Hand-over after the visit to a robot maker that sells through a catalogue to small automation shops.

Their customers load machines and assemble parts by hand, and want a four-axis SCARA robot arm to take over. They expect to sell 500 a year. It sits in the middle of the market: price matters, but not at the expense of accuracy.

What it must do:
- Reach 1000 mm with 300 mm of vertical stroke. Rated load 10 kg, greatest load 20 kg.
- Work from 400 mm to full reach, over at least 110° to each side of straight ahead, and set parts down at any angle.
- Carry 10 kg at 4 m/s at full reach, and move vertically at 0.8 m/s.
- Press parts home with 400 N.
- Return to a taught point within ±0.05 mm.
- Run an eight-hour shift in a dry workshop, IP20.
- Hold its load when power fails, and let an operator free it by hand.

What it must fit:
- Existing machine frames with M12 threads on 228 x 244 mm. The tool must get down to the surface that the robot stands on.
- Guards with a ceiling 1000 mm above that surface, cables included.
- Grippers that clamp on a 25 mm h7 round end. They need three 4 mm air lines and 15 signal wires on a D-sub plug, available on the arm.
- The customer's own control cabinet, which stands apart, runs on single-phase 220 V and holds the motor drivers. Rated motor power is 2550 W in all.

Two people must be able to lift it into place, so keep it under 60 kg. Small shops have no robot technician: worn cables must be changeable on site without opening a joint.

## Design

**What the brief loads**

1. Three cases size the arm.
   - 20 kg at 1000 mm, lifted at 10 m/s², puts 20 × 19.8 × 1.0 = 396 N m of tilt on the shoulder from the load alone.
   - Pressing with 400 N tilts it the other way by 400 N m.
   - 10 kg at 4 m/s and full reach asks for 4 rad/s at the shoulder.

**Where to put the lift, and how to split the reach**

2. The lift goes at the tool. Raising the whole arm on the column would move about 48 kg with the greatest load. Raising only a shaft moves about 21 kg.

3. The arms are 600 and 400 mm between axes. Equal arms would work closer in, but 500 mm of forearm raises the pressing moment on the elbow from 160 to 200 N m. With ±150° at the elbow, 600 + 400 still comes in to 323 mm.

**Two joints without backlash**

4. Shoulder and elbow each get a strain-wave unit with its own cross-roller bearing. In a planetary gearbox, one arc minute of play is 0.29 mm at full reach, far over ±0.05 mm.

5. Shoulder: size 32, 80:1, with a 1000 W servo hanging inside the column. 360°/s needs 4800 rpm of its 6000. For a safe bound, put the forearm, shaft and load (27 kg) at 1 m and the inner arm (11 kg) at 0.6 m, all estimated masses: 31 kg m². At 10 rad/s² that takes 310 of 395 N m, and 4 m/s is reached in 0.4 s.

6. Elbow: size 25, 50:1, with a 750 W servo on the forearm. The same bound gives 27 × 1.0 × 0.4 × 10 = 108 of 127 N m. With the elbow square, centrifugal force governs: 124 N m at 310°/s with 10 kg. The controller must hold the shoulder to that speed there, and to less with 20 kg. A motor in the column would take 2.2 kg off the arm, but would put a long belt's stretch into the accuracy.

**One shaft that lifts and turns**

7. A hollow 25 mm ball screw spline does both jobs, and its lower end is the tool's 25 h7 seat. A separate screw and guide would need a carriage at the end of the arm. The price is coupling: when the shaft rolls, the controller must turn the ball nut with it.

8. Lift: a 400 W servo, 24 to 36 teeth and a 25 mm lead. 1.27 × 1.5 × 2π / 0.025 × 0.85 = 407 N continuous, and 3600 rpm gives 1000 mm/s.

9. Roll: a second 400 W servo through 16:60 and 16:64 teeth, 15:1. One stage would need a 240-tooth wheel 382 mm across, in a forearm 142 mm wide. Torque is 1.27 × 15 × 0.9 = 17 N m. The driver caps the peak at 27 N m, which pulls the second belt with 530 N.

10. Both belt motors have 1.5 N m brakes. The lift brake holds 1.5 × 1.5 × 2π / 0.025 = 565 N against about 210 N. With the ball nut held, the load would still spin the shaft down, so roll needs its brake too. A button on the hood releases both, as long as the cabinet supplies 24 V. Up to 20 kg would then drop towards the operator's hands, so the cabinet's relays must short the lift and roll windings too whenever these motors are off. How fast the load sinks, and how hard it is to push up, is to be tested.

**Arms that are cut, not cast**

11. Column and arms are 6063 extrusions. Castings would need patterns and more machining stock; here three dies serve 500 robots a year. The arms are closed boxes 72 mm deep. The reducers bolt to 12 mm walls of the inner arm and to the forearm's 10 mm floor. Each such face is milled, and pilots centre the drives. The reducers' dowels only set the angle, so they stand in slots of the arms and the column top.

12. The forearm's roof has windows for three motors and a hatch for the belts. Each window costs stiffness.

**Leads around the joints**

13. The motor shafts fill the reducers' centres, so the leads go outside, in one conduit from the column's rear to the hood. Hollow reducers would hide them, but a cable change would then open both joints. The leads twist by 250° at most over 1.1 m, 227°/m, and the cable is made for 360°/m.

14. Conduit, leads, conduit plate and user panel form one harness. The panel carries the D-sub 15 and three air unions.

**What stops a wrong move**

15. Brass pegs with polyurethane tyres meet a buffer at the shoulder and the inner arm's side at the elbow, just beyond ±131° and ±150°. Collars on the shaft stop the lift 2 mm beyond its stroke, the upper one over a 15 mm polyurethane ring.

**Making**
- Column, inner arm, forearm: sawn extrusion, milled, anodised. 
- Column top, idler plate and bridge, motor plates, nut mount, end caps: milled aluminium.
- Joint seats, motor flange, pulleys: turned aluminium. Holes and HTD 5M teeth are milled afterwards.
- Idler shaft: turned C45, hardened, ground in one setting.
- Base plate, panels, bracket, flat covers: laser-cut; the bracket is also bent.
- Hood and tower: moulded ABS with 2.5 mm walls. Thermoforming needs cheaper tools, but would not form the 4 mm foot flange in one piece with the thin wall.
- Bought: servos, reducers, screw spline, belts, bearings, connectors, conduit.

**Assembly and service**
1. Dowel the column, screw it to the base plate, and lower in the column top with the shoulder drive.
2. Bolt on the shoulder seat and inner arm.
3. In the forearm, fit the idler without its bridge, then the spline nut and pulley. Lay in both roll belts and fit the bridge.
4. Add the lift belt, ball nut, shaft, collars and belt motors. Tension the belts with their grub screws.
5. Fit the elbow drive and join the arms.
6. Fit the bracket and thread the hood onto the harness. Then fit the harness with the arm stretched ahead, so that the leads start untwisted.
7. Close the rear panel, whose leads have 150 mm of slack. Fit caps, hood and tower.

For a cable change, the hood lifts along the conduit and no joint is opened. The hatch gives access to the belts.

**Check against the brief**

The model below doesn't have the battery for the brake release, the relays for the lift and roll windings or the monitor for the axis limits yet; all three must be in place before it is released.

| Target | Verdict |
|---|---|
| Reach 1000 mm, stroke 300 mm | met |
| 10 kg rated, 20 kg greatest | to be tested: tilt estimated at 564 of 580 N m at the shoulder, 192 of 258 at the elbow. Both are to be worked out again from weighed masses, and the lift must speed up more gently if they exceed the limit |
| From 400 mm, 110° each side, any angle | met: 323 mm, ±131°, ±360° |
| 4 m/s with 10 kg | met on estimated masses with the shaft raised; with it lowered, the side load on shaft and spline nut is to be tested |
| 0.8 m/s vertical | met: 1.0 m/s |
| Press 400 N | met for a short press: the lift's peak is 1200 N. The 407 N continuous rests on an assumed 85 % efficiency, to be tested |
| ±0.05 mm | to be tested |
| Eight-hour shift | to be tested: motor heat and cable life; the life of reducers, screw and belts is to be worked out for a typical cycle |
| IP20 | to be tested |
| Load held, freed by hand | holding met; freeing missed while the mains is off, since the button needs the cabinet's 24 V. The cabinet must then feed the button from a 24 V battery for 2 × 7 = 14 W; its charging is to be worked out |
| M12 on 228 x 244 mm | met |
| Tool down to the standing surface | met: 50 mm below it |
| Under 1000 mm high | tower 812 mm; conduit about 0.9 m at the ends of swing, to be tested |
| Tool seat, air lines, signals | met |
| 220 V, 2550 W | met: 1000 + 750 + 2 × 400 W |
| Under 60 kg | about 50 kg estimated, to be weighed |
| Cable change without opening a joint | met |
| Middle price | not costed; parts, tools and assembly are to be priced for 500 a year before release |

Weak spots, the first two open until the cabinet has the limits that they need:
- Shoulder and elbow have no brakes. Their stops take a jog or a push, about 20 and 3 J, not a runaway at full speed. The controller must slow each axis before its limit. At 360°/s with 20 kg the shoulder carries (31 + 10) × 6.28² / 2 = 808 J, so the cabinet must also have a safety-rated monitor that has the motors halt an axis while there is still room before its end, and cuts their power once it stands, or at once if it doesn't slow. Halting distances, also with shorted windings, are to be measured, and the encoders may cost more.
- With 20 kg at full reach the controller must hold the lift to 10 m/s².
- The lower collar is only clamped. A hard overrun can slide it, and it must then be reset to its ring mark.

design.py (build123d, millimetres) builds the pieces and their assembly, and ends with product, the parts list, where each made piece names the folder of its shop programs. Its other words: bodies: what moves as one, the first standing still; joins: how the copies of a body hold; joints: a tree, each at 0 in the pose drawn; stops: copies that meet at the end of a range; couples: gears, screws, belts and cables; cables: drawn only; order: each copy with the way it comes from, and how far; show: about six seconds of the product at work; stands: false if it is held, hung or bolted down; mounted: what a wall, door or bench holds; in_place: wound, tied or threaded where it sits; carries: the load of its use; yearly: how many are made in a year; spec: the ratings, loads, sizes and flows of such a product; drives: what moves each axis; tools: tool points with their payload; unit: two parts of one bought reducer or screw; tolerances: datums, sizes and fits that matter, by piece. Part 1 of 4:

FILE: design.py
"""STEP a four-axis SCARA robot with 1000 mm reach and 300 mm stroke, for 10 kg rated and 20 kg greatest load."""

import functools
import itertools
import math
from collections import namedtuple

from build123d import *


def circle_of(count, d, first=0.0):
    """Places spread evenly on a pitch circle."""
    turns = [math.radians(first + 360 * k / count) for k in range(count)]
    return [(d / 2 * math.cos(t), d / 2 * math.sin(t)) for t in turns]


def corners_of(length, width):
    return [(sx * length / 2, sy * width / 2) for sx in (-1, 1) for sy in (-1, 1)]


def shifted(points, dx, dy=0.0):
    return [(x + dx, y + dy) for x, y in points]


def both_sides(points):
    """Places on the +x side, and their twins on the -x side."""
    return [(s * x, y) for x, y in points for s in (1, -1)]


# Fasteners: ISO metric coarse threads, medium clearance holes
PITCH = {3: 0.5, 4: 0.7, 5: 0.8, 6: 1.0, 8: 1.25}
CORE = {3: 2.5, 4: 3.3, 5: 4.2, 6: 5.0, 8: 6.8}
CLEAR = {3: 3.4, 4: 4.5, 5: 5.5, 6: 6.6, 8: 9.0, 10: 11.0}
COUNTERBORE = {3: 6.0, 4: 8.0, 5: 9.5, 6: 11.0, 8: 14.0, 10: 18.0}
CAP_HEAD = {3: 5.5, 4: 7.0, 5: 8.5, 6: 10.0, 8: 13.0}
HEX_KEY = {2: 1.5, 3: 2.5, 4: 3, 5: 4, 6: 5, 8: 6}
SUNK_HEAD = 2.24
RUN_OUT = 2.4  # pitches of core hole under a blind thread
CAP, BUTTON, SUNK, GRUB = "ISO4762", "ISO7380", "ISO10642", "ISO4026"
Bolts = namedtuple("Bolts", "kind m length points sink thread", defaults=(0, 0))  # sink: depth of the counterbore; thread: depth of the tapped hole
WASHER = {4: (4.3, 9, 0.8), 5: (5.3, 10, 1)}  # ISO 7089: bore, outside, thickness
LEAD_IN = 0.5
EDGE_BREAK = 0.3  # on the milled edges that a hand or a cable meets
SLIP = 0.03  # play of a pilot in its H7 bore
PIN_FLOAT = 1  # a dowel that only clocks a piece stands in a slot, this much longer than wide, which points at the other dowel or the pilot
SPOT_FACE = 1  # milled off an extruded wall wherever a drive or bearing sits on it
MARK_L, MARK_R, MARK_DEPTH = 9, 0.75, 0.3  # zero marks: they give the motor's turn, and its encoder the angle within it

# Axes
INNER_L, FORE_L, STROKE, OVERRUN = 600, 400, 300, 2
TRAVEL = STROKE + 2 * OVERRUN  # from one stop collar to the other
SHOULDER_RANGE, ELBOW_RANGE, ROLL_RANGE = 131, 150, 360
SHOULDER_POSE, ELBOW_POSE, LIFT_POSE = 60, -120, 21  # from straight ahead, from stretched, and below the upper stop
JOINT_GAP = 4

# Base
PLATE_W, PLATE_FRONT, PLATE_REAR, PLATE_T, PLATE_R = 254, -118, 156, 18, 8
ANCHOR_D, ANCHORS = 13, both_sides([(114, -103), (114, 141)])  # M12 table bolts, 228 x 244
TABLE_BOLTS = Bolts(CAP, 10, 30, both_sides([(102, -87), (102, 108)]), 7)  # M10 table bolts, 204 x 195
TABLE_PIN_D, TABLE_PINS = 8, both_sides([(115, 27)])
COLUMN_R, COLUMN_H, TOP_T = 91, 228, 18
COLUMN_WALL, COLUMN_BOSS_R, COLUMN_PCD = 12, 8, 164
TAIL_W, TAIL_Y, TAIL_R, TAIL_BLEND = 144, 204, 8, 30  # rear extension
CONDUIT_Y = TAIL_Y - 28  # the arm clears the fitting by 5 even with buffer and tyre crushed to nothing
COLUMN_BOLTS = Bolts(CAP, 6, 25, both_sides(circle_of(8, COLUMN_PCD, -67.5)[:3] + [(63, 68), (63, CONDUIT_Y)]), 6.5, 16)
DOWEL_D, DOWEL_L, DOWEL_DEPTH, DOWELS = 6, 16, 9, both_sides([(85, 0)])  # pressed into both ends of the column
LOCATING_DOWEL, CLOCKING_DOWEL = DOWELS[:1], DOWELS[1:]  # base plate and column top have a hole for the one and a slot for the other
TOP_Z = PLATE_T + COLUMN_H
CONDUIT_PLATE, CONDUIT_PLATE_T, CONDUIT_WINDOW, CONDUIT_R = (88, 40), 8, (58, 33), 6  # the harness's plugs pass the window
CONDUIT_BOLTS = Bolts(BUTTON, 4, 16, both_sides([(37, 8)]))  # off the middle, so that the plate fits one way only
BUFFER_L, BUFFER_W, BUFFER_H, BUFFER_R = 30, 26, 13, 4  # the shoulder's buffers: as high as the peg's tyre, and let into the column top, which takes the blow
BUFFER_PROUD, BUFFER_Y, BUFFER_Z, BUFFER_BOLTS = 9, 90, 7, Bolts(CAP, 4, 12, [(-6, 0)], 7)

# Rear panel and what it carries, about its middle
PANEL_T, PANEL_R = 4, 5
REAR_W, REAR_H, REAR_WINDOW, WINDOW_R = 124, 204, (96, 176), 8
REAR_BOLTS = Bolts(BUTTON, 4, 10, both_sides([(55, y) for y in (-90, 0, 90)]), 0, 7.5)
Socket = namedtuple("Socket", "y flange body insert cutout holes modules")  # lengths of a bulkhead housing; each module's contacts as (columns, rows, diameter)
POWER_SOCKET = Socket(-62, 93, 71, 57, 65, 83, [(1, 4, 5), (1, 4, 5), (2, 6, 3)])  # size 10B
SIGNAL_SOCKET = Socket(-14, 80, 58, 44, 52, 70, [(3, 8, 2), (2, 6, 2)])  # size 6B
SOCKETS = [POWER_SOCKET, SIGNAL_SOCKET]
SOCKET_W, SOCKET_T, SOCKET_H, SOCKET_CUTOUT_W, SOCKET_HOLES_W, INSERT_W, INSERT_H, MODULE_STEP = 43, 4, 29, 35, 32, 27, 12, 14.7
SOCKET_BOLTS = Bolts(CAP, 4, 8, [p for socket in SOCKETS for p in shifted(corners_of(socket.holes, SOCKET_HOLES_W), 0, socket.y)])
LEVER_T, LEVER_GRIP, LEVER_REACH, LEVER_R, PIVOT_D, PIVOT_Z, PIVOT_PROUD = 1.2, 5, 44, 2, 6, 14, 3  # locking levers: the power socket's opens downward, the signal socket's upward
LEVER_CHEEK = [(-6, 8), (12, 8), (LEVER_REACH, 20), (LEVER_REACH, 32), (28, 32), (22, 39), (14, 39), (16, 24), (-6, 20)]  # open, as (from the pivot, over the panel)
USER_ROW = 52  # the user's plug and air tubes stand 14 beyond the open lever
DSUB_FLANGE, DSUB_SHELL, DSUB_BACK, DSUB_CUTOUT, DSUB_HOLES = (39.2, 12.5, 1), (24.8, 8, 6), 15, (27, 11), both_sides([(16.65, 0)])  # D-sub 15
REAR_DSUB = (-24, USER_ROW)
JACK_AF, JACK_H, JACK_M, JACK_STUD, JACK_INNER_H = 5, 5, 3, 9, 10  # jack posts, on both sides of a panel: each ends 1 short of its shell
LOCK_D, LOCK_PITCH, LOCK_DEPTH = 2.85, 0.635, 4  # 4-40 UNC, for the locking screws of a D-sub plug
BUSH_D, BUSH_PITCH, BUSH_CORE, BUSH_STEP = 8, 0.75, 7.2, 13.5  # M8 x 0.75 of air unions, lamp and button
REAR_AIR = [(10 + BUSH_STEP * k, USER_ROW) for k in range(3)]
CELL_D, CELL_L, HOLDER, HOLDER_EAR, BATTERY_AT = 14.3, 50.3, (55, 17, 12), (70, 2), (0, 74)
BATTERY_BOLTS = Bolts(BUTTON, 3, 6, shifted(both_sides([(31.5, 0)]), *BATTERY_AT))
BOARD_L, BOARD_W, BOARD_T, BOARD_R, BOARD_HOLE = 52, 32, 1.6, 2, 3.2
BOARD_BOLTS = Bolts(BUTTON, 3, 6, corners_of(44, 24))
BOARD_PORTS, PORT_H = [(-10, 8), (0, 8), (10, 8), (0, -8), (-10, -8)], 8  # keyed 2 mm headers, and their height with the plug
STANDOFF_D, STANDOFF_L = 4.2, 10
BATTERY_BOARD_AT, EARTH_AT, EARTH_M, EARTH_L, EARTH_NUT = (-14, 26), (33, 26), 4, 15, (7, 5)  # nut: across flats, height
LUG_D, LUG_T, LUG_REACH, BARREL_D, BARREL_H = 8, 0.8, 8.5, 4, 8
EARTH_BOLTS = Bolts(CAP, EARTH_M, 8, [(-42, 108)], 0, 9)  # under the column top
PANEL_PULL = 150  # every lead to the panel has a loop in the column, so that the panel comes back this far with all of them plugged
LOOP_Y, LOOP_LOW, LOOP_HIGH = 100, 140, 210  # the harness's loop: where it turns, and the heights of its two runs
SLACK_TURNS, STRAP_X, STRAP_LOW = (-10, 35), -44, 110  # where the shoulder's leads turn under their motor, and where the earth strap hangs

# Arm sections: two flat facets a side, blended at half height
Section = namedtuple("Section", "top side floor rib roof cap_bolts")  # half width on top, then walls
ARM_H, ARM_BULGE, ARM_BLEND, ARM_EDGE, ARM_FILLET = 72, 7, 50, 2, 3
CAP_T, CAP_BEVEL, CAP_EDGE, CAP_SPIGOT, CAP_PLAY = 7, 4, 1, 2, 0.5
INNER = Section(76, 6, 12, 12, 12, Bolts(CAP, 3, 10, shifted(corners_of(136, 63), 0, ARM_H / 2), 3.3, 8))
FORE = Section(65, 5, 10, 8, 5, Bolts(CAP, 3, 10, shifted(corners_of(96, 62), 0, ARM_H / 2), 3.3, 8))
ROOF_SPAN, ROOF_RAMP = 31, 3  # the forearm's roof is thin between its screw ribs
INNER_ENDS, FORE_ENDS = (-82, INNER_L + 65), (-61, FORE_L + 60)
INNER_Z = TOP_Z + TOP_T + JOINT_GAP
FORE_Z = INNER_Z + ARM_H + JOINT_GAP
FLOOR_SEAT, ROOF_SEAT = FORE.floor - SPOT_FACE, ARM_H - SPOT_FACE  # the forearm's milled faces
Cover = namedtuple("Cover", "w t bolts")
SHOULDER_COVER = Cover(144, 1.5, Bolts(BUTTON, 3, 8, corners_of(124, 124), 0, 7.5))
ELBOW_COVER = Cover(118, 3, Bolts(SUNK, 3, 8, corners_of(100, 100), 0, 6))
BELT_COVER, HATCH, HATCH_X = Cover(86, 3, Bolts(SUNK, 3, 8, corners_of(68, 72))), (74, 58), 302  # flush in the forearm's roof, over the idler and two belt spans
COVER_R, COVER_PLAY = 8, 0.3
PEG_D, PEG_H, SHOULDER_PEG, ELBOW_PEG = 24, 15, 125, 196
PEG_SPIGOT_D, PEG_SPIGOT_H, PEG_BOSS_D = 20, 3, 13.6  # a ring in a groove takes the blow, and the boss inside it keeps the thread's full length
PEG_BOLTS, PEG_HOLE = Bolts(CAP, 8, 16, [(0, 0)], 9), 8.4
PEG_FLANGE_T, TYRE_GRIP = 3, 0.5  # under its flange a peg wears a polyurethane tyre, so that no metal meets the arm or the column

# AC servo motors: z = 0 is the flange face and the shaft points to +z
Motor = namedtuple("Motor", "frame pilot pcd m body brake shaft_d shaft_l neck_d core_d")
SHOULDER_MOTOR = Motor(80, 70, 90, 6, 93, 0, 19, 35, 25, 44)
ELBOW_MOTOR = SHOULDER_MOTOR._replace(body=72)
BELT_MOTOR = Motor(60, 50, 70, 5, 66, 32, 14, 30, 17, 32)  # lift and roll: the load sinks unless both nuts are braked
MOTOR_FLANGE_T, MOTOR_PILOT_H, MOTOR_NECK_H, MOTOR_SHIELD, ENCODER_H, SHAFT_FLAT = 7, 3, 4, 12, 25, 0.5
SEAL_D, SEAL_T = 37, 6
KEY_W, KEY_L, KEY_SEAT, KEY_ROOM = 6, 22, 3.5, 2.8  # DIN 6885
Plug = namedtuple("Plug", "at body nose")  # nose: length, width and corner radius; power is oblong and signals are round, so that they can't be swapped
POWER_PLUG, ENCODER_PLUG = Plug((4, -9), (24, 16), (16, 11, 1)), Plug((4, 9), (18, 11), (9, 9, 4.5))
PLUG_H, PLUG_DEPTH, PLUG_COLLAR, PLUG_GRIP = 11, 5, 2, 0.05

# Strain-wave units: z = 0 is the circular spline's face
Unit = namedtuple("Unit", "ratio d length spline_d spline_t cup_d race_d brim_d face_ring brim_ring motor_gap inner outer")
SHOULDER_UNIT = Unit(80, 142, 43, 110, 16, 82, 120, 116, 88, 120, 16, Bolts(CAP, 5, 20, circle_of(16, 100, 11.25), 5.5, 12), Bolts(CAP, 5, 45, circle_of(12, 132, 15), 7, 15))
ELBOW_UNIT = Unit(50, 110, 35, 85, 14, 62, 92, 88, 67, 92, 18, Bolts(CAP, 4, 16, circle_of(16, 77, 11.25), 0, 10), Bolts(CAP, 4, 50, circle_of(12, 102, 15), 7.5, 14))
BRIM_T, CUP_WALL, ROLLER, UNIT_PILOT, HUB_D, HUB_PROUD, UNIT_ROOM = 5, 1, 2, 2, 32, 0.3, 1
CORD, GROOVE_W, GROOVE_DEPTH = 1.5, 2.1, 1.15
MOTOR_RING, SPIGOT_RING = 74, 61  # O-rings that close the grease rooms at the motors' pilots
PORT_D, PORT_PITCH, PORT_KEY = 30, 1.5, 17  # DIN 906 plug: for grease, and the way to the screw that frees a motor
WASHER_D, WASHER_T, WASHER_BOLTS = 26, 3, Bolts(CAP, 6, 16, [(0, 0)], 0, 16)
SEAT_SPIGOT_D, SEAT_SPIGOT_H, SEAT_LID, SEAT_WALL = 60, 6, 6, 5
PIN_D, SPLINE_PIN_L, SPLINE_PIN_DEPTH, SEAT_PIN_PROUD = 4, 10, 6, 4  # a dowel on each bolt circle clocks the reducers
SEAT_PIN_ZONE = 0.03  # position of a seat's dowel to its pilot: both enter round holes of the flexspline's brim
SHOULDER_FACE = INNER_Z - JOINT_GAP - UNIT_PILOT
SHOULDER_SEAT_H = INNER_Z + ARM_H - INNER.roof + SPOT_FACE - SHOULDER_FACE - SHOULDER_UNIT.length
ELBOW_SEAT_H = FORE_Z + UNIT_PILOT - ELBOW_UNIT.length - INNER_Z - INNER.floor + SPOT_FACE
SHOULDER_MOTOR_BOLTS = ELBOW_MOTOR_BOLTS = Bolts(CAP, 6, 16, circle_of(4, SHOULDER_MOTOR.pcd, 45), 0, 10.6)
ADAPTER_D, ADAPTER_T, ADAPTER_BORE, ADAPTER_SPIGOT_D = 108, UNIT_PILOT + ELBOW_UNIT.motor_gap - FLOOR_SEAT, 44, ELBOW_UNIT.cup_d + 2
ADAPTER_SPIGOT_H, HEAD_ROOM = FLOOR_SEAT - UNIT_PILOT - 0.5, 4.5  # pockets in the flange take the heads of the circular spline's screws
ADAPTER_BOLTS = Bolts(CAP, 4, 12, corners_of(52, 80), 6)  # sunk under the motor, and tapped into the floor outside the circular spline's seat

# Ball screw spline 25 x 25; heights over the forearm's underside
SHAFT_D, SHAFT_BORE, SHAFT_LEAD, TOOL_END = 25, 18, 25, -113
TOOL_FLAT, TOOL_FLAT_L, TOOL_FLAT_FROM = 1, 15, 5  # clocks the tool, on the side of the roll's zero mark
RING_D, RING_DOWN, SLEEVE_D, SLEEVE_DOWN = 64, 9, 41, 42
RING_FLANGE_D, RING_FLANGE_T, RACE_D, NUT_D, SPLINE_TOP = 84, 8, 50, 47, 26
BALL_NUT_Z, BALL_NUT_L, BALL_RING_H = 65, 55, 25
TRACK_R, TRACK_DEPTH, TRACKS = 2, 1, 3
RING_BOLTS = Bolts(CAP, 5, 16, circle_of(6, 74, 30))
SPLINE_BOLTS = NUT_BOLTS = Bolts(CAP, 4, 20, circle_of(6, 36), 0, 10)
MOUNT_W, MOUNT_R, MOUNT_T, MOUNT_SPIGOT_D, MOUNT_SPIGOT_H, MOUNT_BOLTS = 88, 6, 6, 85, 4, Bolts(CAP, 4, 12, corners_of(72, 72))
Collar = namedtuple("Collar", "d h bore reach seat bolts")  # reach: the clamp screw from the axis; seat: its head from the slit's middle
LOWER_COLLAR = Collar(44, 10, SHAFT_D, 17, 5, Bolts(CAP, 4, 12, [(0, 0)], 0, 8))
UPPER_COLLAR = Collar(38, 8, 24, 15.5, 3.5, Bolts(CAP, 3, 8, [(0, 0)], 0, 5.2))  # screwed onto the shaft's M24 x 1.5 end; its clamp screw only locks it
COLLAR_SLIT, COLLAR_TURN, COLLAR_PITCH = 1.6, 84, 1.5
# The lower collar's screw takes 4 N m, and it grips with 2.4 kN or more: an overrun at full speed (23 J) slides it by 10 at most.
# The spline's tracks allow 32, and the tower's cap 14. It is set, and set back after a slip, to a ring mark on the shaft.
LOWER_COLLAR_Z, COLLAR_MARK_W = -SLEEVE_DOWN - LIFT_POSE - LOWER_COLLAR.h, 0.5
BUMPER_H, BUMPER_GRIP = 15, 0.5  # under the upper collar: it takes an overrun at full speed with 20 kg (23 J) in 5.5 mm, at 8 kN
BUMPER_Z = BALL_NUT_Z + BALL_NUT_L + TRAVEL - LIFT_POSE
UPPER_COLLAR_Z = BUMPER_Z + BUMPER_H
SHAFT_TOP = UPPER_COLLAR_Z + UPPER_COLLAR.h

# HTD 5M belt drives. Every pulley has a flange under its belt, and each small one a second above it.
# A pulley's teeth rise from z = 0, and the flange that is turned on it and its hub lie below
Pulley = namedtuple("Pulley", "teeth width bore hub_d hub_h", defaults=(0, 0))
BELT_PITCH, PITCH_LINE, BELT_BACK, BELT_PLAY = 5, 0.57, 1.7, 0.5
GAP_DEPTH, GAP_R, GAP_FLARE, TIP_R = 2.16, 1.56, 7, 0.48  # the HTD 5M groove: a round bottom, flared flanks and rounded tips
RIM_T, RIM_H, NUT_PILOT, SHAFT_ROOM = 1.5, 2.4, 1.5, 27
IDLER_D, JOURNAL_D, BEARING_D, BEARING_T, BEARING_RACE, BEARING_RELIEF = 12, 10, 22, 6, 13.8, 18  # 6900
JOURNAL_GRIP, WHEEL_GRIP, END_FLOAT = 0.01, 0.03, 0.3  # journals m5, the wheel's seat s6; the upper bearing floats in its seat
ROLL_PULLEY, IDLER_WHEEL = Pulley(16, 10, BELT_MOTOR.shaft_d, 24, 12), Pulley(60, 10, IDLER_D)
IDLER_PINION, SPLINE_PULLEY = Pulley(16, 16, IDLER_D), Pulley(64, 16, SHAFT_ROOM, 56, 6.5)
LIFT_PULLEY, NUT_PULLEY = Pulley(24, 16, BELT_MOTOR.shaft_d, 24, 8.5), Pulley(36, 16.5, SHAFT_ROOM)
SPLINE_RECESS, NUT_RECESS, WHEEL_HOLE_D, WHEEL_HOLES = (84, 11.5), (45, 5.5), 20, circle_of(6, 54, 30)
GRUB_BOLTS, GRUB_FROM_END = Bolts(GRUB, 4, 5, [(1, 0), (0, 1)]), 5
FLANGE_WEB, FLANGE_ROOM, FLANGE_BOLTS = 4, 0.5, Bolts(SUNK, 5, 16, [(0, 0)], 0, 12.5)  # a motor pulley's lower flange is screwed to the shaft's end
Belt = namedtuple("Belt", "length width small large")
FIRST_BELT, SECOND_BELT, LIFT_BELT = Belt(540, 9, ROLL_PULLEY, IDLER_WHEEL), Belt(475, 15, IDLER_PINION, SPLINE_PULLEY), Belt(620, 15, LIFT_PULLEY, NUT_PULLEY)


def tip_radius(pulley):
    return pulley.teeth * BELT_PITCH / math.tau - PITCH_LINE


def centres(belt):
    """The distance between the shafts that a belt of this length gives."""
    free = belt.length - BELT_PITCH * (belt.small.teeth + belt.large.teeth) / 2
    step = 2 * (tip_radius(belt.large) - tip_radius(belt.small))
    return round((free + math.sqrt(free**2 - 2 * step**2)) / 4, 1)


IDLER_X = FORE_L - centres(SECOND_BELT)
ROLL_X, LIFT_X = IDLER_X - centres(FIRST_BELT), FORE_L - centres(LIFT_BELT)
DECK_T, SLOT_PLAY = 8, 4  # idler plate, bridge and motor plates; the travel of their slots
IDLER_COLLAR_D, IDLER_GAP, IDLER_STEP, IDLER_SPAN = 13.5, 1, 2, 33  # step: the pinion's lower flange, which keeps the second belt off the wheel
POST_D, POST_SPIGOT_D, POST_SPIGOT_H, POSTS = 12, 8, 3, both_sides([(58, 0)])
POST_BOLTS = Bolts(SUNK, 5, 16, POSTS, 0, 13)  # flush with the bridge, which stands between the lift belt's two spans
IDLER_BOLTS = Bolts(BUTTON, 4, 16, shifted(corners_of(71, 76), -20.5))
IDLER_PLATE = [(67, 54), (-67, 45)]
BAR_L, BAR_W, BAR_H, BAR_R, BAR_GAP = 110, 12, 10, 2, 3  # across the floor, ahead of the idler plate
BAR_X, BAR_BOLTS = IDLER_X + IDLER_PLATE[0][0] + BAR_GAP + BAR_W / 2, Bolts(SUNK, 5, 20, both_sides([(25, 0)]))
JACK_BOLTS = Bolts(GRUB, 5, 20, both_sides([(47, BAR_H / 2)]))  # they push the idler aft with 510 N; a key reaches them from the front, past the spline bearing
BRIDGE_D, BRIDGE_END_D, PLATE_CORNER = 30, 16, 5
WHEEL_Z = FORE.floor + DECK_T + IDLER_GAP + RIM_T
PINION_Z = IDLER_WHEEL.width + IDLER_STEP  # on the idler wheel
STAGE_Z, BRIDGE_Z = WHEEL_Z + PINION_Z, FORE.floor + DECK_T + IDLER_SPAN  # stage: the second belt's lower flanges
NUT_PULLEY_Z = BALL_NUT_Z + NUT_PILOT - NUT_PULLEY.width
MOTOR_PLATE, PILLAR_H, PILLAR_AF, PILLAR_STUD = (68, 98), 30, 10, 8
PLATE_BOLTS = Bolts(CAP, 5, 16, corners_of(32, 86), 0, 10)  # wide enough for a key to pass the elbow motor to the tension screws
SMALL_MOTOR_BOLTS = Bolts(CAP, 5, 14, circle_of(4, BELT_MOTOR.pcd, 45))
TENSION_BOLTS = Bolts(GRUB, 4, 12, [(y, DECK_T / 2) for x, y in PLATE_BOLTS.points if x < 0])
TENSION_TIP = PLATE_BOLTS.points[0][0] - PLATE_BOLTS.m / 2
ROLL_PLATE_Z = FORE.floor + PILLAR_H
HOOK_IN = 12  # a belt motor goes down this far ahead of its place, inside its slack belt, and is drawn back
ELBOW_WINDOW, ROLL_WINDOW, LIFT_WINDOW, ROOF_WINDOW_R = (84, 90), (70 + HOOK_IN, 100), (106, 50), 6
ROOF_WINDOWS = [(0, ELBOW_WINDOW), (ROLL_X + HOOK_IN / 2, ROLL_WINDOW), (LIFT_X + 18, LIFT_WINDOW), (HATCH_X, HATCH)]

# Hood. A level is half an outline from nose to tail, as (x, y, height over the forearm); a round eases each corner
COVER_WALL, COVER_FLANGE_T, COVER_EDGE, COVER_FILLET = 2.5, 4, 2.5, 0.8
INSIDE_R, OUTSIDE_R = COVER_WALL / 2, 1.5 * COVER_WALL  # on the two sides of a corner between walls
GATE_RELIEF, GATE_RELIEF_H, GATE_RELIEF_DRAFT = (18, 12, 3), 1, 15  # in a flange's underside, centred on its edge: it keeps the gate's vestige off the forearm
COVER_HOLE = {3: 3.6, 4: 4.8}  # coarse clearance, for the moulding's scatter and growth
HOOD_LEVELS = [
    [(246, 25, 0), (232, 29.5, 0), (212, 53, 0), (110, 55, 0), (-45, 48, 0)],  # foot
    [(242, 24, 56), (230, 28, 57), (211, 51.5, 58), (110, 53.5, 63), (-43, 46, 78)],  # top of the skirt
    [(241.3, 23.8, 64), (229.7, 27.8, 65), (210.8, 51.2, 66), (110, 53, 68), (-39.5, 42.5, 89)],  # over the skirt's step
    [(235, 22.5, 116), (226, 26, 118), (209, 49, 123), (110, 50.5, 146), (-36, 40.5, 181)],  # diagonal crease
    [(211, 17, 195), (204, 20, 195), (192, 32, 195), (110, 35, 195), (-30, 36, 195)],  # top of the shoulder band
]
HOOD_ROUNDS, HOOD_ROOF = [4, 2, 12, 60, 24], [(260, 155), (115, 177.5), (-60, 190.5)]
CREST_H, CREST_ROUNDS = 192, [1.5, 2, 18]
CREST_LEVELS = [[(148, 22, 168), (126, 36, 168), (-29, 36, 168)], [(134, 17, CREST_H), (115, 31, CREST_H), (-28, 34, CREST_H)]]
HOOD_FLANGE, HOOD_FLANGE_ROUNDS = [(255.5, 31, 0), (212, 64, 0), (14, 64, 0), (-54.5, 60, 0)], [8, 20, 12, 34]
# Hood and tower take one length of screw, whose tip stays 1 inside the roof where the lift belt runs under it
HOOD_BOLTS = Bolts(BUTTON, 4, 8, [(x, s * y) for x, y in ((250.5, 24), (182, 59), (103, 59), (24, 59), (-50, 26)) for s in (1, -1)])
HOOD_GATE = ((HOOD_BOLTS.points[4][0] + HOOD_BOLTS.points[6][0]) / 2, -HOOD_FLANGE[1][1])  # midway between two screws
CREST_BOLTS = Bolts(BUTTON, 3, 6, [(x, s * 25) for x in (-16, 70) for s in (1, -1)])
CREST_WINDOW_D, CREST_WINDOW = 44.5, (98, 41)

# Tower, about the tool axis
PLINTH_LEVELS = [[(54, 37, 0), (46, 50, 0), (-48, 50, 0)], [(48, 34, 19), (42, 48.5, 19), (-44.5, 49, 19)], [(32, 14, 42), (27, 25, 42), (-24, 27, 42)]]
PLINTH_ROUNDS, MAST_BLEND = [3, 3, 10], 5
TOWER_H, TOWER_R = 382, 24.5
TOWER_LEVELS = [
    [(45, 21, 16), (38, 36, 16), (-19, 38, 16), (-34, 24, 16)],
    [(37.5, 17.5, 60), (28, 33, 60), (-17, 34, 60), (-32, 20, 60)],
    [(33, 14.5, 120), (21, 30.5, 120), (-15, 31.5, 120), (-30.2, 17, 120)],
    [(30, 12, 200), (16, 28.5, 200), (-13, 28.8, 200), (-28.3, 14, 200)],
    [(27, 10.5, 290), (12.5, 26.5, 290), (-11.5, 26.5, 290), (-26.3, 11.5, 290)],
    [(TOWER_R, 10, TOWER_H), (10, TOWER_R, TOWER_H), (-10, TOWER_R, TOWER_H), (-TOWER_R, 10, TOWER_H)],
]
TOWER_ROUNDS = [[3, 11, 9, 9], [3.5, 12, 9, 9], [4.5, 11, 9, 9], [6, 10.5, 9.5, 9.5], [8, 10, 9.5, 9.5], [9, 9, 9, 9]]
TOWER_FLANGE, TOWER_FLANGE_ROUNDS = [(59, 42, 0), (48, 61, 0), (-51, 61, 0)], [4, 4, 8]
TOWER_GATE = (0, -TOWER_FLANGE[1][1])
TOWER_BOLTS = HOOD_BOLTS._replace(points=corners_of(60, 111))
FLUTE_W, FLUTE_DEPTH, FLUTE_FOOT = 3, 1, (28.5, 246)  # the groove down the tower's front
TOWER_CAP_H, TOWER_CAP_SKIRT, TOWER_CAP_TOP, TOWER_CAP_SPIGOT, GLUE_LINE = 15, 5, 15, 4, 0.1
CROWN = (Pos(0, 0, 12) * Rot(0, 7, 0)) * Plane.XY

# Harness bracket, user panel and conduit
CONDUIT_D, FITTING_D, FITTING_H, FITTING_NECK, FITTING_TURN = 34.5, 43, 29.5, (38, 11.5), 30  # neck: across flats, height
FITTING_THREAD, FITTING_PITCH, FITTING_STUB, FITTING_BORE, LOCKNUT_AF, LOCKNUT_T = 32, 1.5, 13, 26, 41, 7
USER_PANEL_Z = CREST_H - COVER_WALL - PANEL_T
USER_PANEL, USER_PANEL_R = [(100, 28), (-24, 30.5)], 12
LAMP_AT, BUTTON_AT, USER_DSUB, USER_AIR = (32, 11), (32, -11), (72, 0), [(90, BUSH_STEP * k) for k in (-1, 0, 1)]
BRACKET_T, BRACKET_R, BRACKET_X, BRACKET_LIP, BRACKET_FOOT_W, BRACKET_HEAD_W = 4, 4, 61, 18, 80, 56
BRACKET_TAPER, BRACKET_WINDOW, BRAKE_BOARD_Z, BRACKET_EARTH = (110, 170), (131, 70, 34), 72, (-25, 96)
BRACKET_BOLTS = Bolts(CAP, 4, 10, [(49, -34), (49, 34)])
USER_PANEL_BOLTS = Bolts(BUTTON, 4, 8, [(49, -14), (49, 14)])
CONDUIT_ARCH = [(3, 350), (40, 496), (130, 641), (318, 777), (418, 813), (527, 825), (652, 764)]  # (run from the base fitting, height)
GLAND_THREAD, GLAND_L, GLAND_LIP, GLAND_ROOM = 36, 7.5, 3, 30  # each fitting is a strain relief: its nut presses the grommet onto the leads
GROMMET_D, GROMMET_T = 30.4, 21  # 2 longer than its room
INDEX_FROM, INDEX_NOTCH_D, INDEX_NOTCH_Y = 23, 4, 30  # a notch in each grommet's rim faces a mark on the conduit plate and a notch in the user panel
Lead = namedtuple("Lead", "d finish r angle")  # its place in the grommets, as it lies at the hood
ORANGE, GREEN, GREY, EARTH, BLUE = "orange plastic", "green plastic", "grey plastic", "#9ab52a plastic", "#3070c8 plastic"
LEADS = {
    "user": Lead(5.5, GREY, 9.8, 0), "elbow encoder": Lead(5, GREEN, 9.8, 42), "lift power": Lead(6, ORANGE, 9.8, 86), "roll power": Lead(6, ORANGE, 9.8, 130),
    "24 V": Lead(4, GREY, 9.8, 168), "earth": Lead(2.5, EARTH, 9.8, 198), "roll encoder": Lead(5, GREEN, 9.8, 236), "lift encoder": Lead(5, GREEN, 9.8, 276),
    "elbow power": Lead(6, ORANGE, 9.8, 318), "air 1": Lead(4, BLUE, 3, 240), "air 2": Lead(4, BLUE, 3, 0), "air 3": Lead(4, BLUE, 3, 120),
}

FACING = {"+Z": Rot(0, 0, 0), "-Z": Rot(180, 0, 0), "+X": Rot(0, 90, 0), "-X": Rot(0, -90, 0), "+Y": Rot(-90, 0, 0), "-Y": Rot(90, 0, 0)}
DOWN, UP = (Align.CENTER, Align.CENTER, Align.MAX), (Align.CENTER, Align.CENTER, Align.MIN)
MIDDLE = [(0, 0)]


# Features


def seats(points, level, facing="+Z"):
    """Places on a face at that level, each with its z pointing out of the face."""
    lift = {"Z": lambda u, v: (u, v, level), "X": lambda u, v: (level, u, v), "Y": lambda u, v: (u, level, v)}[facing[1]]
    return [Pos(*lift(u, v)) * FACING[facing] for u, v in points]


def drilled(places, d, depth):
    with Locations(*places):
        Cylinder(d / 2, depth, align=DOWN, mode=Mode.SUBTRACT)


def broken(places, d, size=EDGE_BREAK):
    """Chamfers the mouths of round holes."""
    with Locations(*places):
        Cone(d / 2, d / 2 + size, size, align=DOWN, mode=Mode.SUBTRACT)


def bored(places, d, depth):
    """A fitting hole with its lead-in."""
    drilled(places, d, depth)
    broken(places, d, LEAD_IN)


def tapped(places, m, depth):
    """A blind thread, with the core hole under it."""
    drilled(places, m, depth)
    drilled(places, CORE[m], depth + RUN_OUT * PITCH[m])


def counterbored(places, bolts, depth):
    drilled(places, CLEAR[bolts.m], depth)
    drilled(places, COUNTERBORE[bolts.m], bolts.sink)


def countersunk(places, m, depth):
    drilled(places, CLEAR[m], depth)
    with Locations(*places):
        Cone(CLEAR[m] / 2, SUNK_HEAD * m / 2, (SUNK_HEAD * m - CLEAR[m]) / 2, align=DOWN, mode=Mode.SUBTRACT)


def pocket_outline(length, width, r, more=0.0):
    with BuildSketch() as shape:
        RectangleRounded(length + 2 * more, width + 2 * more, r + more) if 2 * r < width else SlotOverall(length + 2 * more, width + 2 * more)
    return shape.sketch


def pocketed(places, length, width, r, depth, rim=0.0):
    """A rectangle with rounded corners, or a slot; rim chamfers its mouth."""
    for place in places:
        extrude(place * pocket_outline(length, width, r), -depth, mode=Mode.SUBTRACT)
        if rim:
            extrude(place * FACING["-Z"] * pocket_outline(length, width, r, rim), rim, taper=45, mode=Mode.SUBTRACT)


def pin_slot(d):
    """Length along x, width and end radius of a dowel's slot."""
    return d + SLIP + PIN_FLOAT, d + SLIP, (d + SLIP) / 2


def engraved(line):
    """A zero mark: the groove of a ball cutter whose centre runs along the line."""
    start, end = map(Vector, line)
    along = Plane(end, z_dir=end - start).location
    drilled([along], 2 * MARK_R, (end - start).length)
    with Locations(along, along * Pos(0, 0, -(end - start).length)):
        Sphere(MARK_R, mode=Mode.SUBTRACT)


def pin_at(bolts):
    """The dowel's place on a bolt circle, midway between two screws."""
    return [(math.hypot(*bolts.points[0]), 0)]


def chamfered(corners):
    """A turning profile of (radius, z) corners; a third number breaks that corner."""
    points = []
    for before, (r, z, *size), after in zip(corners[-1:] + corners[:-1], corners, corners[1:] + corners[:1]):
        ways = [(Vector(*other[:2]) - Vector(r, z)).normalized() for other in (before, after)]
        points += [(r + size[0] * way.X, z + size[0] * way.Y) for way in ways] if size else [(r, z)]
    return points


def turned(corners):
    """Revolves a turning profile about z."""
    with BuildSketch(Plane.XZ) as half:
        Polygon(*chamfered(corners), align=None)
    revolve(half.sketch, Axis.Z)


def sleeve(inner_d, outer_d, z0, z1):
    return [(inner_d / 2, z0), (outer_d / 2, z0), (outer_d / 2, z1), (inner_d / 2, z1)]


def ring_groove(bore, z, way):
    """An O-ring's groove in a face at z, sunk toward way, as corners from the inside out."""
    r0, r1 = (bore + CORD - GROOVE_W) / 2, (bore + CORD + GROOVE_W) / 2
    return [(r0, z), (r0, z + way * GROOVE_DEPTH), (r1, z + way * GROOVE_DEPTH), (r1, z)]


def grooved(corners):
    with BuildSketch(Plane.XZ) as half:
        Polygon(*corners, align=None)
    revolve(half.sketch, Axis.Z, mode=Mode.SUBTRACT)


# Base


def column_outline(inset=0.0):
    """The round column with its rear extension."""
    with BuildSketch() as shape:
        Circle(COLUMN_R - inset)
        Rectangle(TAIL_W - 2 * inset, TAIL_Y - inset, align=(Align.CENTER, Align.MIN))
        fillet(shape.vertices().filter_by(lambda v: 1 < v.Y < COLUMN_R), TAIL_BLEND + inset)
        fillet(shape.vertices().group_by(Axis.Y)[-1], max(TAIL_R - inset, ARM_FILLET))
    return shape.sketch


def column_section():
    with BuildSketch() as room:
        add(column_outline(COLUMN_WALL))
        plain = [v.center() for v in room.vertices()]
        with Locations(*COLUMN_BOLTS.points):
            Circle(COLUMN_BOSS_R, mode=Mode.SUBTRACT)
        roots = [v for v in room.vertices() if all((v.center() - p).length > 0.01 for p in plain)]
        fillet([v for v in roots if all(abs(v.Y - y) > 0.01 for _, y in COLUMN_BOLTS.points)], 2)
    with BuildSketch() as section:
        add(column_outline())
        add(room.sketch, mode=Mode.SUBTRACT)
    return section.sketch


def plate_outline():
    with BuildSketch() as shape:
        with Locations((0, (PLATE_FRONT + PLATE_REAR) / 2)):
            Rectangle(PLATE_W, PLATE_REAR - PLATE_FRONT)
        Rectangle(TAIL_W, TAIL_Y, align=(Align.CENTER, Align.MIN))  # a tongue closes the column's rear extension
        fillet(shape.vertices(), PLATE_R)
    return shape.sketch


PLATE_TOP_MOUTHS = [("anchor holes", ANCHORS, ANCHOR_D), ("table bolts", TABLE_BOLTS.points, COUNTERBORE[TABLE_BOLTS.m])]
PLATE_UNDER_MOUTHS = [("anchor holes", ANCHORS, ANCHOR_D), ("table bolts", TABLE_BOLTS.points, CLEAR[TABLE_BOLTS.m]), ("table pins", TABLE_PINS, TABLE_PIN_D),
                      ("column screws", COLUMN_BOLTS.points, COUNTERBORE[COLUMN_BOLTS.m])]


def make_base_plate():
    with BuildPart() as plate:
        extrude(plate_outline(), PLATE_T)
        chamfer(plate.edges().filter_by(Plane.XY), EDGE_BREAK)
        drilled(seats(ANCHORS, PLATE_T), ANCHOR_D, PLATE_T)
        counterbored(seats(TABLE_BOLTS.points, PLATE_T), TABLE_BOLTS, PLATE_T)
        bored(seats(TABLE_PINS, PLATE_T), TABLE_PIN_D, PLATE_T)
        bored(seats(LOCATING_DOWEL, PLATE_T), DOWEL_D, DOWEL_DEPTH)
        pocketed(seats(CLOCKING_DOWEL, PLATE_T), *pin_slot(DOWEL_D), DOWEL_DEPTH, LEAD_IN)
        counterbored(seats(COLUMN_BOLTS.points, 0, "-Z"), COLUMN_BOLTS, PLATE_T)
        for _, points, d in PLATE_TOP_MOUTHS:
            broken(seats(points, PLATE_T), d)
        for _, points, d in PLATE_UNDER_MOUTHS:
            broken(seats(points, 0, "-Z"), d)
    return plate.part


def make_column():
    with BuildPart() as column:
        extrude(column_section(), COLUMN_H)
        for level, facing in ((0, "-Z"), (COLUMN_H, "+Z")):
            tapped(seats(COLUMN_BOLTS.points, level, facing), COLUMN_BOLTS.m, COLUMN_BOLTS.thread)
            bored(seats(DOWELS, level, facing), DOWEL_D, DOWEL_DEPTH)
        pocketed(seats([(0, COLUMN_H / 2)], TAIL_Y, "+Y"), *REAR_WINDOW, WINDOW_R, COLUMN_WALL + 1)
        tapped(seats(shifted(REAR_BOLTS.points, 0, COLUMN_H / 2), TAIL_Y, "+Y"), REAR_BOLTS.m, REAR_BOLTS.thread)
    return column.part


BUFFER_X = TAIL_W / 2 + BUFFER_PROUD - BUFFER_L / 2
BUFFERS, BUFFER_TAPS = both_sides([(BUFFER_X, BUFFER_Y)]), both_sides(shifted(BUFFER_BOLTS.points, BUFFER_X, BUFFER_Y))
BUFFER_POCKET = [size + 2 * COVER_PLAY for size in (BUFFER_L, BUFFER_W)]
MARK_OVER = MARK_R - MARK_DEPTH
COLUMN_MARK = [(x, 0, TOP_T + MARK_OVER) for x in (COLUMN_R + 1, INNER.top)]  # the shoulder's zero
CONDUIT_RECESS = [size + 2 * COVER_PLAY for size in CONDUIT_PLATE]


def make_column_top():
    with BuildPart() as top:
        extrude(column_outline(), TOP_T)
        chamfer(top.edges().filter_by(Plane.XY), EDGE_BREAK)
        bored(seats(MIDDLE, TOP_T), SHOULDER_UNIT.spline_d + SLIP, UNIT_PILOT)  # seat of the size 32 circular spline
        bored(seats(MIDDLE, 0, "-Z"), SHOULDER_MOTOR.pilot, TOP_T)  # pilot of an 80 mm servo flange
        grooved(ring_groove(MOTOR_RING, 0, 1))
        counterbored(seats(COLUMN_BOLTS.points, TOP_T), COLUMN_BOLTS, TOP_T)
        broken(seats(COLUMN_BOLTS.points, TOP_T), COUNTERBORE[COLUMN_BOLTS.m])
        tapped(seats(EARTH_BOLTS.points, 0, "-Z"), EARTH_BOLTS.m, EARTH_BOLTS.thread)
        counterbored(seats(SHOULDER_UNIT.inner.points, 0, "-Z"), SHOULDER_UNIT.inner, TOP_T)
        tapped(seats(SHOULDER_MOTOR_BOLTS.points, 0, "-Z"), SHOULDER_MOTOR_BOLTS.m, SHOULDER_MOTOR_BOLTS.thread)
        bored(seats(LOCATING_DOWEL, 0, "-Z"), DOWEL_D, DOWEL_DEPTH)
        pocketed(seats(CLOCKING_DOWEL, 0, "-Z"), *pin_slot(DOWEL_D), DOWEL_DEPTH, LEAD_IN)
        pocketed(seats(pin_at(SHOULDER_UNIT.inner), TOP_T - UNIT_PILOT), *pin_slot(PIN_D), SPLINE_PIN_DEPTH)
        pocketed(seats([(0, CONDUIT_Y)], TOP_T), *CONDUIT_RECESS, CONDUIT_R + COVER_PLAY, CONDUIT_PLATE_T, EDGE_BREAK)
        pocketed(seats([(0, CONDUIT_Y)], TOP_T), *CONDUIT_WINDOW, CONDUIT_R, TOP_T)
        drilled(seats(shifted(CONDUIT_BOLTS.points, 0, CONDUIT_Y), TOP_T), CONDUIT_BOLTS.m, TOP_T)
        pocketed(seats(BUFFERS, TOP_T), *BUFFER_POCKET, BUFFER_R + COVER_PLAY, TOP_T - BUFFER_Z, EDGE_BREAK)
        drilled(seats(BUFFER_TAPS, BUFFER_Z), BUFFER_BOLTS.m, BUFFER_Z)
        engraved(COLUMN_MARK)
    return top.part


def conduit_plate_outline():
    with BuildSketch() as shape:
        RectangleRounded(*CONDUIT_PLATE, CONDUIT_R)
    return shape.sketch


INDEX_MARK = [(x, 0, CONDUIT_PLATE_T + MARK_OVER) for x in (INDEX_FROM, INDEX_FROM + MARK_L)]


def make_conduit_plate():  # narrow enough to pass the window in the hood
    with BuildPart() as plate:
        extrude(conduit_plate_outline(), CONDUIT_PLATE_T)
        drilled(seats(MIDDLE, CONDUIT_PLATE_T), FITTING_THREAD, CONDUIT_PLATE_T)  # M32 x 1.5
        drilled(seats(CONDUIT_BOLTS.points, CONDUIT_PLATE_T), CLEAR[CONDUIT_BOLTS.m], CONDUIT_PLATE_T)
        engraved(INDEX_MARK)
    return plate.part


REAR_TAPS = [(REAR_BOLTS.m, SOCKET_BOLTS.points), (JACK_M, shifted(DSUB_HOLES, *REAR_DSUB) + BATTERY_BOLTS.points), (BUSH_D, REAR_AIR)]
REAR_PRESS_HOLES = [(STANDOFF_D, shifted(BOARD_BOLTS.points, *BATTERY_BOARD_AT)), (EARTH_M, [EARTH_AT])]


def rear_panel_blank():
    with BuildSketch() as blank:
        RectangleRounded(REAR_W, REAR_H, PANEL_R)
        for socket in SOCKETS:
            with Locations((0, socket.y)):
                RectangleRounded(socket.cutout, SOCKET_CUTOUT_W, 2, mode=Mode.SUBTRACT)
        with Locations(REAR_DSUB):
            RectangleRounded(*DSUB_CUTOUT, 2, mode=Mode.SUBTRACT)
        with Locations(*REAR_BOLTS.points):
            Circle(CLEAR[REAR_BOLTS.m] / 2, mode=Mode.SUBTRACT)
    return blank.sketch


def make_rear_panel():
    with BuildPart() as panel:
        extrude(rear_panel_blank(), PANEL_T)
        for d, points in REAR_TAPS + REAR_PRESS_HOLES:
            drilled(seats(points, PANEL_T), d, PANEL_T)
    return panel.part


def make_battery_board():
    with BuildPart() as board:
        with BuildSketch():
            RectangleRounded(BOARD_L, BOARD_W, BOARD_R)
        extrude(amount=BOARD_T)
        drilled(seats(BOARD_BOLTS.points, BOARD_T), BOARD_HOLE, BOARD_T)
    return board.part


def make_brake_board():  # the battery board's outline
    return make_battery_board()


# Arms


def arm_sides(section, inset=0.0, z0=0.0, z1=ARM_H):
    """What lies between an arm's bowed sides, from z0 to z1, with sharp corners."""
    slope = ARM_BULGE / (ARM_H / 2)
    half = [(section.top - inset * math.hypot(1, slope) + ARM_BULGE - slope * abs(z - ARM_H / 2), z) for z in (z0, ARM_H / 2, z1)]
    with BuildSketch() as shape:
        Polygon(*half, *[(-y, z) for y, z in reversed(half)], align=None)
        fillet(shape.vertices().group_by(Axis.Y)[1], ARM_BLEND - inset)
    return shape.sketch


def arm_outline(section):
    with BuildSketch() as shape:
        add(arm_sides(section))
        fillet(shape.vertices().group_by(Axis.Y)[0] + shape.vertices().group_by(Axis.Y)[-1], ARM_EDGE)
    return shape.sketch


def arm_section(section):
    """The extruded section, as (y, z)."""
    ceiling = ARM_H - section.rib
    with BuildSketch() as room:
        add(arm_sides(section, section.side, section.floor, ceiling))
        if section.roof < section.rib:
            vault = [(ROOF_SPAN + ROOF_RAMP, ceiling), (ROOF_SPAN, ARM_H - section.roof)]
            Polygon(*vault, *[(-y, z) for y, z in reversed(vault)], align=None)
        fillet(room.vertices().filter_by(lambda v: abs(v.Y - ARM_H / 2) > ARM_H / 4), ARM_FILLET)
    with BuildSketch() as shape:
        add(arm_outline(section))
        add(room.sketch, mode=Mode.SUBTRACT)
    return shape.sketch


def cap_seats(section, ends):
    return seats(section.cap_bolts.points, ends[0], "-X") + seats(section.cap_bolts.points, ends[1], "+X")


def flank_mark(section):
    """A zero mark up the arm's left flank, abreast of the joint that carries it."""
    return [(0, section.top + z * ARM_BULGE / (ARM_H / 2) + MARK_OVER, z) for z in (-1, MARK_L)]


def peg_seat(x, section):
    with BuildSketch(Pos(x, 0)) as groove:
        Circle((PEG_SPIGOT_D + SLIP) / 2)
        Circle(PEG_BOSS_D / 2, mode=Mode.SUBTRACT)
    extrude(groove.sketch, PEG_SPIGOT_H, mode=Mode.SUBTRACT)
    drilled(seats([(x, 0)], 0, "-Z"), PEG_BOLTS.m, section.floor)


ELBOW_MARK = [(INNER_L, y, ARM_H + MARK_OVER) for y in (INNER.top + 1, FORE.top - 1)]  # faces the forearm's mark when the arm is stretched
# each joint of the inner arm: its place, reducer and cover, the face with the cover, and the face that the reducer enters
INNER_JOINTS = [(0, SHOULDER_UNIT, SHOULDER_COVER, (ARM_H, "+Z"), (0, "-Z")), (INNER_L, ELBOW_UNIT, ELBOW_COVER, (0, "-Z"), (ARM_H, "+Z"))]

def make_inner_arm():
    with BuildPart() as arm:
        extrude(Plane.YZ.offset(INNER_ENDS[0]) * arm_section(INNER), INNER_ENDS[1] - INNER_ENDS[0], dir=(1, 0, 0))
        for x, unit, cover, (level, facing), (far, back) in INNER_JOINTS:
            bored(seats([(x, 0)], far, back), unit.d + UNIT_ROOM, ARM_H - INNER.roof + SPOT_FACE)  # the reducer's room
            bored(seats([(x, 0)], abs(far - ARM_H + INNER.roof - SPOT_FACE), back), SEAT_SPIGOT_D, INNER.roof)  # pilot of the seat
            pocketed(seats([(x, 0)], level, facing), cover.w + 2 * COVER_PLAY, cover.w + 2 * COVER_PLAY, COVER_R + COVER_PLAY, cover.t, EDGE_BREAK)
            counterbored(seats(shifted(unit.outer.points, x), level, facing), unit.outer, INNER.roof)
            tapped(seats(shifted(cover.bolts.points, x), abs(level - cover.t), facing), cover.bolts.m, cover.bolts.thread)
            pocketed(seats(shifted(pin_at(unit.outer), x), level, facing), *pin_slot(PIN_D), INNER.roof)
        peg_seat(SHOULDER_PEG, INNER)
        tapped(cap_seats(INNER, INNER_ENDS), INNER.cap_bolts.m, INNER.cap_bolts.thread)
        engraved(flank_mark(INNER))
        engraved(ELBOW_MARK)
    return arm.part


FLOOR_TAPS = [(ADAPTER_BOLTS.m, ADAPTER_BOLTS.points), (PLATE_BOLTS.m, shifted(PLATE_BOLTS.points, ROLL_X) + shifted(RING_BOLTS.points, FORE_L))]
ROOF_TAPS = [(PLATE_BOLTS.m, shifted(PLATE_BOLTS.points, LIFT_X)), (MOUNT_BOLTS.m, shifted(MOUNT_BOLTS.points + TOWER_BOLTS.points, FORE_L) + BRACKET_BOLTS.points + HOOD_BOLTS.points)]
IDLER_SLOTS, WASHER_SEAT_W = shifted(IDLER_BOLTS.points, IDLER_X), WASHER[IDLER_BOLTS.m][1] + 2 * COVER_PLAY
BAR_SEATS = seats([(BAR_X, y) for y, _ in BAR_BOLTS.points], 0, "-Z")
HATCH_SEATS = seats(shifted(BELT_COVER.bolts.points, HATCH_X), ARM_H - BELT_COVER.t)
HATCH_RECESS, MOUNT_FACE = BELT_COVER.w + 2 * COVER_PLAY, MOUNT_W + 2 * COVER_PLAY
ADAPTER_FACE_D, RING_FACE_D = ADAPTER_D + 2 * COVER_PLAY, RING_FLANGE_D + 2 * COVER_PLAY


def make_forearm():
    with BuildPart() as arm:
        extrude(Plane.YZ.offset(FORE_ENDS[0]) * arm_section(FORE), FORE_ENDS[1] - FORE_ENDS[0], dir=(1, 0, 0))
        # roof: windows for the three motors, the hatch, and the nut mount's face and pilot
        for x, window in ROOF_WINDOWS:
            pocketed(seats([(x, 0)], ARM_H), *window, ROOF_WINDOW_R, FORE.floor, EDGE_BREAK)
        pocketed(seats([(HATCH_X, 0)], ARM_H), HATCH_RECESS, HATCH_RECESS, COVER_R + COVER_PLAY, BELT_COVER.t, EDGE_BREAK)
        drilled(HATCH_SEATS, BELT_COVER.bolts.m, FORE.rib)
        pocketed(seats([(FORE_L, 0)], ARM_H), MOUNT_FACE, MOUNT_FACE, MOUNT_R + COVER_PLAY, SPOT_FACE, EDGE_BREAK)
        bored(seats([(FORE_L, 0)], ROOF_SEAT), MOUNT_SPIGOT_D, FORE.floor)
        for m, points in ROOF_TAPS:
            drilled(seats(points, ARM_H), m, FORE.rib + ARM_FILLET)
        # floor: faces and pilots of the size 25 circular spline, the motor flange and the spline's bearing
        bored(seats(MIDDLE, 0, "-Z"), ELBOW_UNIT.spline_d + SLIP, UNIT_PILOT)
        for x, face, pilot in ((0, ADAPTER_FACE_D, ADAPTER_SPIGOT_D), (FORE_L, RING_FACE_D, RING_D)):
            drilled(seats([(x, 0)], FORE.floor), face, SPOT_FACE)
            bored(seats([(x, 0)], FLOOR_SEAT), pilot, FLOOR_SEAT)
        broken(seats([(FORE_L, 0)], 0, "-Z"), RING_D)
        drilled(seats(ELBOW_UNIT.inner.points, FLOOR_SEAT), CLEAR[ELBOW_UNIT.inner.m], FLOOR_SEAT)
        pocketed(seats(pin_at(ELBOW_UNIT.inner), FLOOR_SEAT), *pin_slot(PIN_D), FLOOR_SEAT)
        for m, points in FLOOR_TAPS:
            drilled(seats(points, 0, "-Z"), m, FORE.floor)
        peg_seat(ELBOW_PEG, FORE)
        slot = CLEAR[IDLER_BOLTS.m]
        pocketed(seats(IDLER_SLOTS, 0, "-Z"), slot + SLOT_PLAY, slot, slot / 2, FORE.floor)
        pocketed(seats(IDLER_SLOTS, 0, "-Z"), WASHER_SEAT_W + SLOT_PLAY, WASHER_SEAT_W, WASHER_SEAT_W / 2, WASHER[IDLER_BOLTS.m][2], EDGE_BREAK)
        countersunk(BAR_SEATS, BAR_BOLTS.m, FORE.floor)
        tapped(cap_seats(FORE, FORE_ENDS), FORE.cap_bolts.m, FORE.cap_bolts.thread)
        engraved(flank_mark(FORE))
    return arm.part


def cap_spigot(section):
    """The boss that enters the arm."""
    with BuildSketch() as shape:
        with Locations((0, ARM_H / 2)):
            RectangleRounded(2 * (section.top - section.side + 1), ARM_H - 2 * (section.floor + CAP_PLAY), COVER_R)
    return shape.sketch


def end_cap(section):
    with BuildPart() as cap:
        extrude(arm_sides(section, 0, -ARM_H / 4, 1.25 * ARM_H), CAP_T, dir=(0, 0, 1))
        chamfer(cap.edges().group_by(Axis.Z)[-1].filter_by(lambda e: abs(e.center().X) > 1), CAP_BEVEL)
        with BuildPart(mode=Mode.INTERSECT) as slab:
            Box(4 * section.top, ARM_H, CAP_T, align=(Align.CENTER, Align.MIN, Align.MIN))
            chamfer(slab.edges().filter_by(Axis.X).group_by(Axis.Z)[-1], CAP_EDGE)
        extrude(arm_outline(section), CAP_T, dir=(0, 0, 1), mode=Mode.INTERSECT)
        extrude(cap_spigot(section), CAP_SPIGOT, dir=(0, 0, -1))
        counterbored(seats(section.cap_bolts.points, CAP_T), section.cap_bolts, CAP_T)
    return cap.part


def make_inner_arm_cap():
    return end_cap(INNER)


def make_forearm_cap():
    return end_cap(FORE)


def cover_blank(cover):
    with BuildSketch() as blank:
        RectangleRounded(cover.w, cover.w, COVER_R)
    return blank.sketch


def make_shoulder_cover():
    with BuildPart() as cover:
        extrude(cover_blank(SHOULDER_COVER), SHOULDER_COVER.t)
        drilled(seats(SHOULDER_COVER.bolts.points, SHOULDER_COVER.t), CLEAR[SHOULDER_COVER.bolts.m], SHOULDER_COVER.t)
    return cover.part


def flush_cover(cover):
    with BuildPart() as sheet:
        extrude(cover_blank(cover), cover.t)
        countersunk(seats(cover.bolts.points, cover.t), cover.bolts.m, cover.t)
    return sheet.part


def make_elbow_cover():
    return flush_cover(ELBOW_COVER)


def make_belt_cover():
    return flush_cover(BELT_COVER)


def peg_profile():
    """A spigot, a flange, and a neck as wide as the screw's head; neck and head carry the tyre."""
    hole, recess, spigot, neck = PEG_HOLE / 2, COUNTERBORE[PEG_BOLTS.m] / 2, (PEG_SPIGOT_D - SLIP) / 2, CAP_HEAD[PEG_BOLTS.m] / 2
    end, seat = COVER_PLAY - PEG_SPIGOT_H, PEG_H - PEG_BOLTS.sink
    return [(hole, 0), (recess, 0), (recess, end), (spigot, end, 0.3), (spigot, 0), (PEG_D / 2, 0, 0.3), (PEG_D / 2, PEG_FLANGE_T), (neck, PEG_FLANGE_T), (neck, seat), (hole, seat)]


def make_stop_peg():
    with BuildPart() as peg:
        turned(peg_profile())
    return peg.part


# Shoulder and elbow


def seat_profile(unit, height):
    """The lid of a reducer's grease room, from its brim (z = 0) to the arm's wall."""
    pilot, spigot, room = (unit.brim_d - SLIP) / 2, (SEAT_SPIGOT_D - SLIP) / 2, unit.brim_d / 2 - SEAT_WALL
    return [(0, height - SEAT_LID), (room, height - SEAT_LID), (room, -UNIT_PILOT, LEAD_IN), (pilot, -UNIT_PILOT, LEAD_IN), (pilot, 0), (unit.d / 2, 0, LEAD_IN),
            (unit.d / 2, height, LEAD_IN), (spigot, height), (spigot, height + SEAT_SPIGOT_H, 2 * LEAD_IN), (0, height + SEAT_SPIGOT_H)]


def joint_seat(unit, height):
    with BuildPart() as seat:
        turned(seat_profile(unit, height))
        drilled(seats(unit.outer.points, height), CLEAR[unit.outer.m], height)
        drilled(seats(pin_at(unit.outer), height), PIN_D, height)
        drilled(seats(MIDDLE, height + SEAT_SPIGOT_H), PORT_D, SEAT_SPIGOT_H + SEAT_LID)  # M30 x 1.5
    return seat.part


def make_shoulder_seat():
    return joint_seat(SHOULDER_UNIT, SHOULDER_SEAT_H)


def make_elbow_seat():
    return joint_seat(ELBOW_UNIT, ELBOW_SEAT_H)


def adapter_profile():
    """The spigot enters a bore that is cut in line with the circular spline's seat; the recess centres an 80 mm servo flange."""
    spigot, end, floor = (ADAPTER_SPIGOT_D - SLIP) / 2, -ADAPTER_SPIGOT_H, ADAPTER_T - MOTOR_PILOT_H - LEAD_IN
    return [(ADAPTER_BORE / 2, end, LEAD_IN), (spigot, end, LEAD_IN), (spigot, 0), (ADAPTER_D / 2, 0, LEAD_IN), (ADAPTER_D / 2, ADAPTER_T, LEAD_IN),
            (ELBOW_MOTOR.pilot / 2, ADAPTER_T, LEAD_IN), (ELBOW_MOTOR.pilot / 2, floor), (ADAPTER_BORE / 2, floor, LEAD_IN)]


SPIGOT_GROOVE_D, SPIGOT_GROOVE_Z = ADAPTER_SPIGOT_D - 2 * GROOVE_DEPTH, -ADAPTER_SPIGOT_H / 2


def make_elbow_motor_flange():
    with BuildPart() as flange:
        turned(adapter_profile())
        grooved(ring_groove(MOTOR_RING, ADAPTER_T, -1))
        grooved(sleeve(SPIGOT_GROOVE_D, ADAPTER_SPIGOT_D, SPIGOT_GROOVE_Z - GROOVE_W / 2, SPIGOT_GROOVE_Z + GROOVE_W / 2))
        drilled(seats(ELBOW_MOTOR_BOLTS.points, ADAPTER_T), ELBOW_MOTOR_BOLTS.m, ADAPTER_T)
        counterbored(seats(ADAPTER_BOLTS.points, ADAPTER_T), ADAPTER_BOLTS, ADAPTER_T)
        drilled(seats(ELBOW_UNIT.inner.points, 0, "-Z"), COUNTERBORE[ELBOW_UNIT.inner.m], HEAD_ROOM)
    return flange.part


def washer_profile():
    hole = CLEAR[WASHER_BOLTS.m] / 2
    return [(hole, 0), (WASHER_D / 2, 0, 0.3), (WASHER_D / 2, WASHER_T, LEAD_IN), (hole, WASHER_T)]


def make_generator_washer():
    with BuildPart() as washer:
        turned(washer_profile())
    return washer.part


# Lift and roll drives


def pulley_profile(pulley, top=None, bottom=None):
    """A pulley's blank; top and bottom are recesses (diameter, depth) in its two ends."""
    tip, bore, foot = tip_radius(pulley), pulley.bore / 2, -RIM_T - pulley.hub_h
    hub = [(pulley.hub_d / 2, foot, LEAD_IN), (pulley.hub_d / 2, -RIM_T)] if pulley.hub_h else []
    lower = [(bore, foot + bottom[1]), (bottom[0] / 2, foot + bottom[1]), (bottom[0] / 2, foot, LEAD_IN)] if bottom else [(bore, foot, LEAD_IN)]
    upper = [(top[0] / 2, pulley.width, LEAD_IN), (top[0] / 2, pulley.width - top[1]), (bore, pulley.width - top[1])] if top else [(bore, pulley.width, LEAD_IN)]
    return lower + hub + [(tip + RIM_H, -RIM_T, 0.3), (tip + RIM_H, 0, 0.3), (tip, 0), (tip, pulley.width, 0.3)] + upper


def gap_centres(pulley):
    """For a gap that opens along x: the centres of its bottom and of the tip on its +y side, and the normal of the flank between them."""
    tip, along, normal = tip_radius(pulley), Vector(1, 0).rotate(Axis.Z, GAP_FLARE), Vector(0, 1).rotate(Axis.Z, GAP_FLARE)
    bottom = Vector(tip - GAP_DEPTH + GAP_R, 0)
    aside = bottom.dot(normal) + GAP_R + TIP_R
    return bottom, normal * aside + along * math.sqrt((tip - TIP_R) ** 2 - aside**2), normal
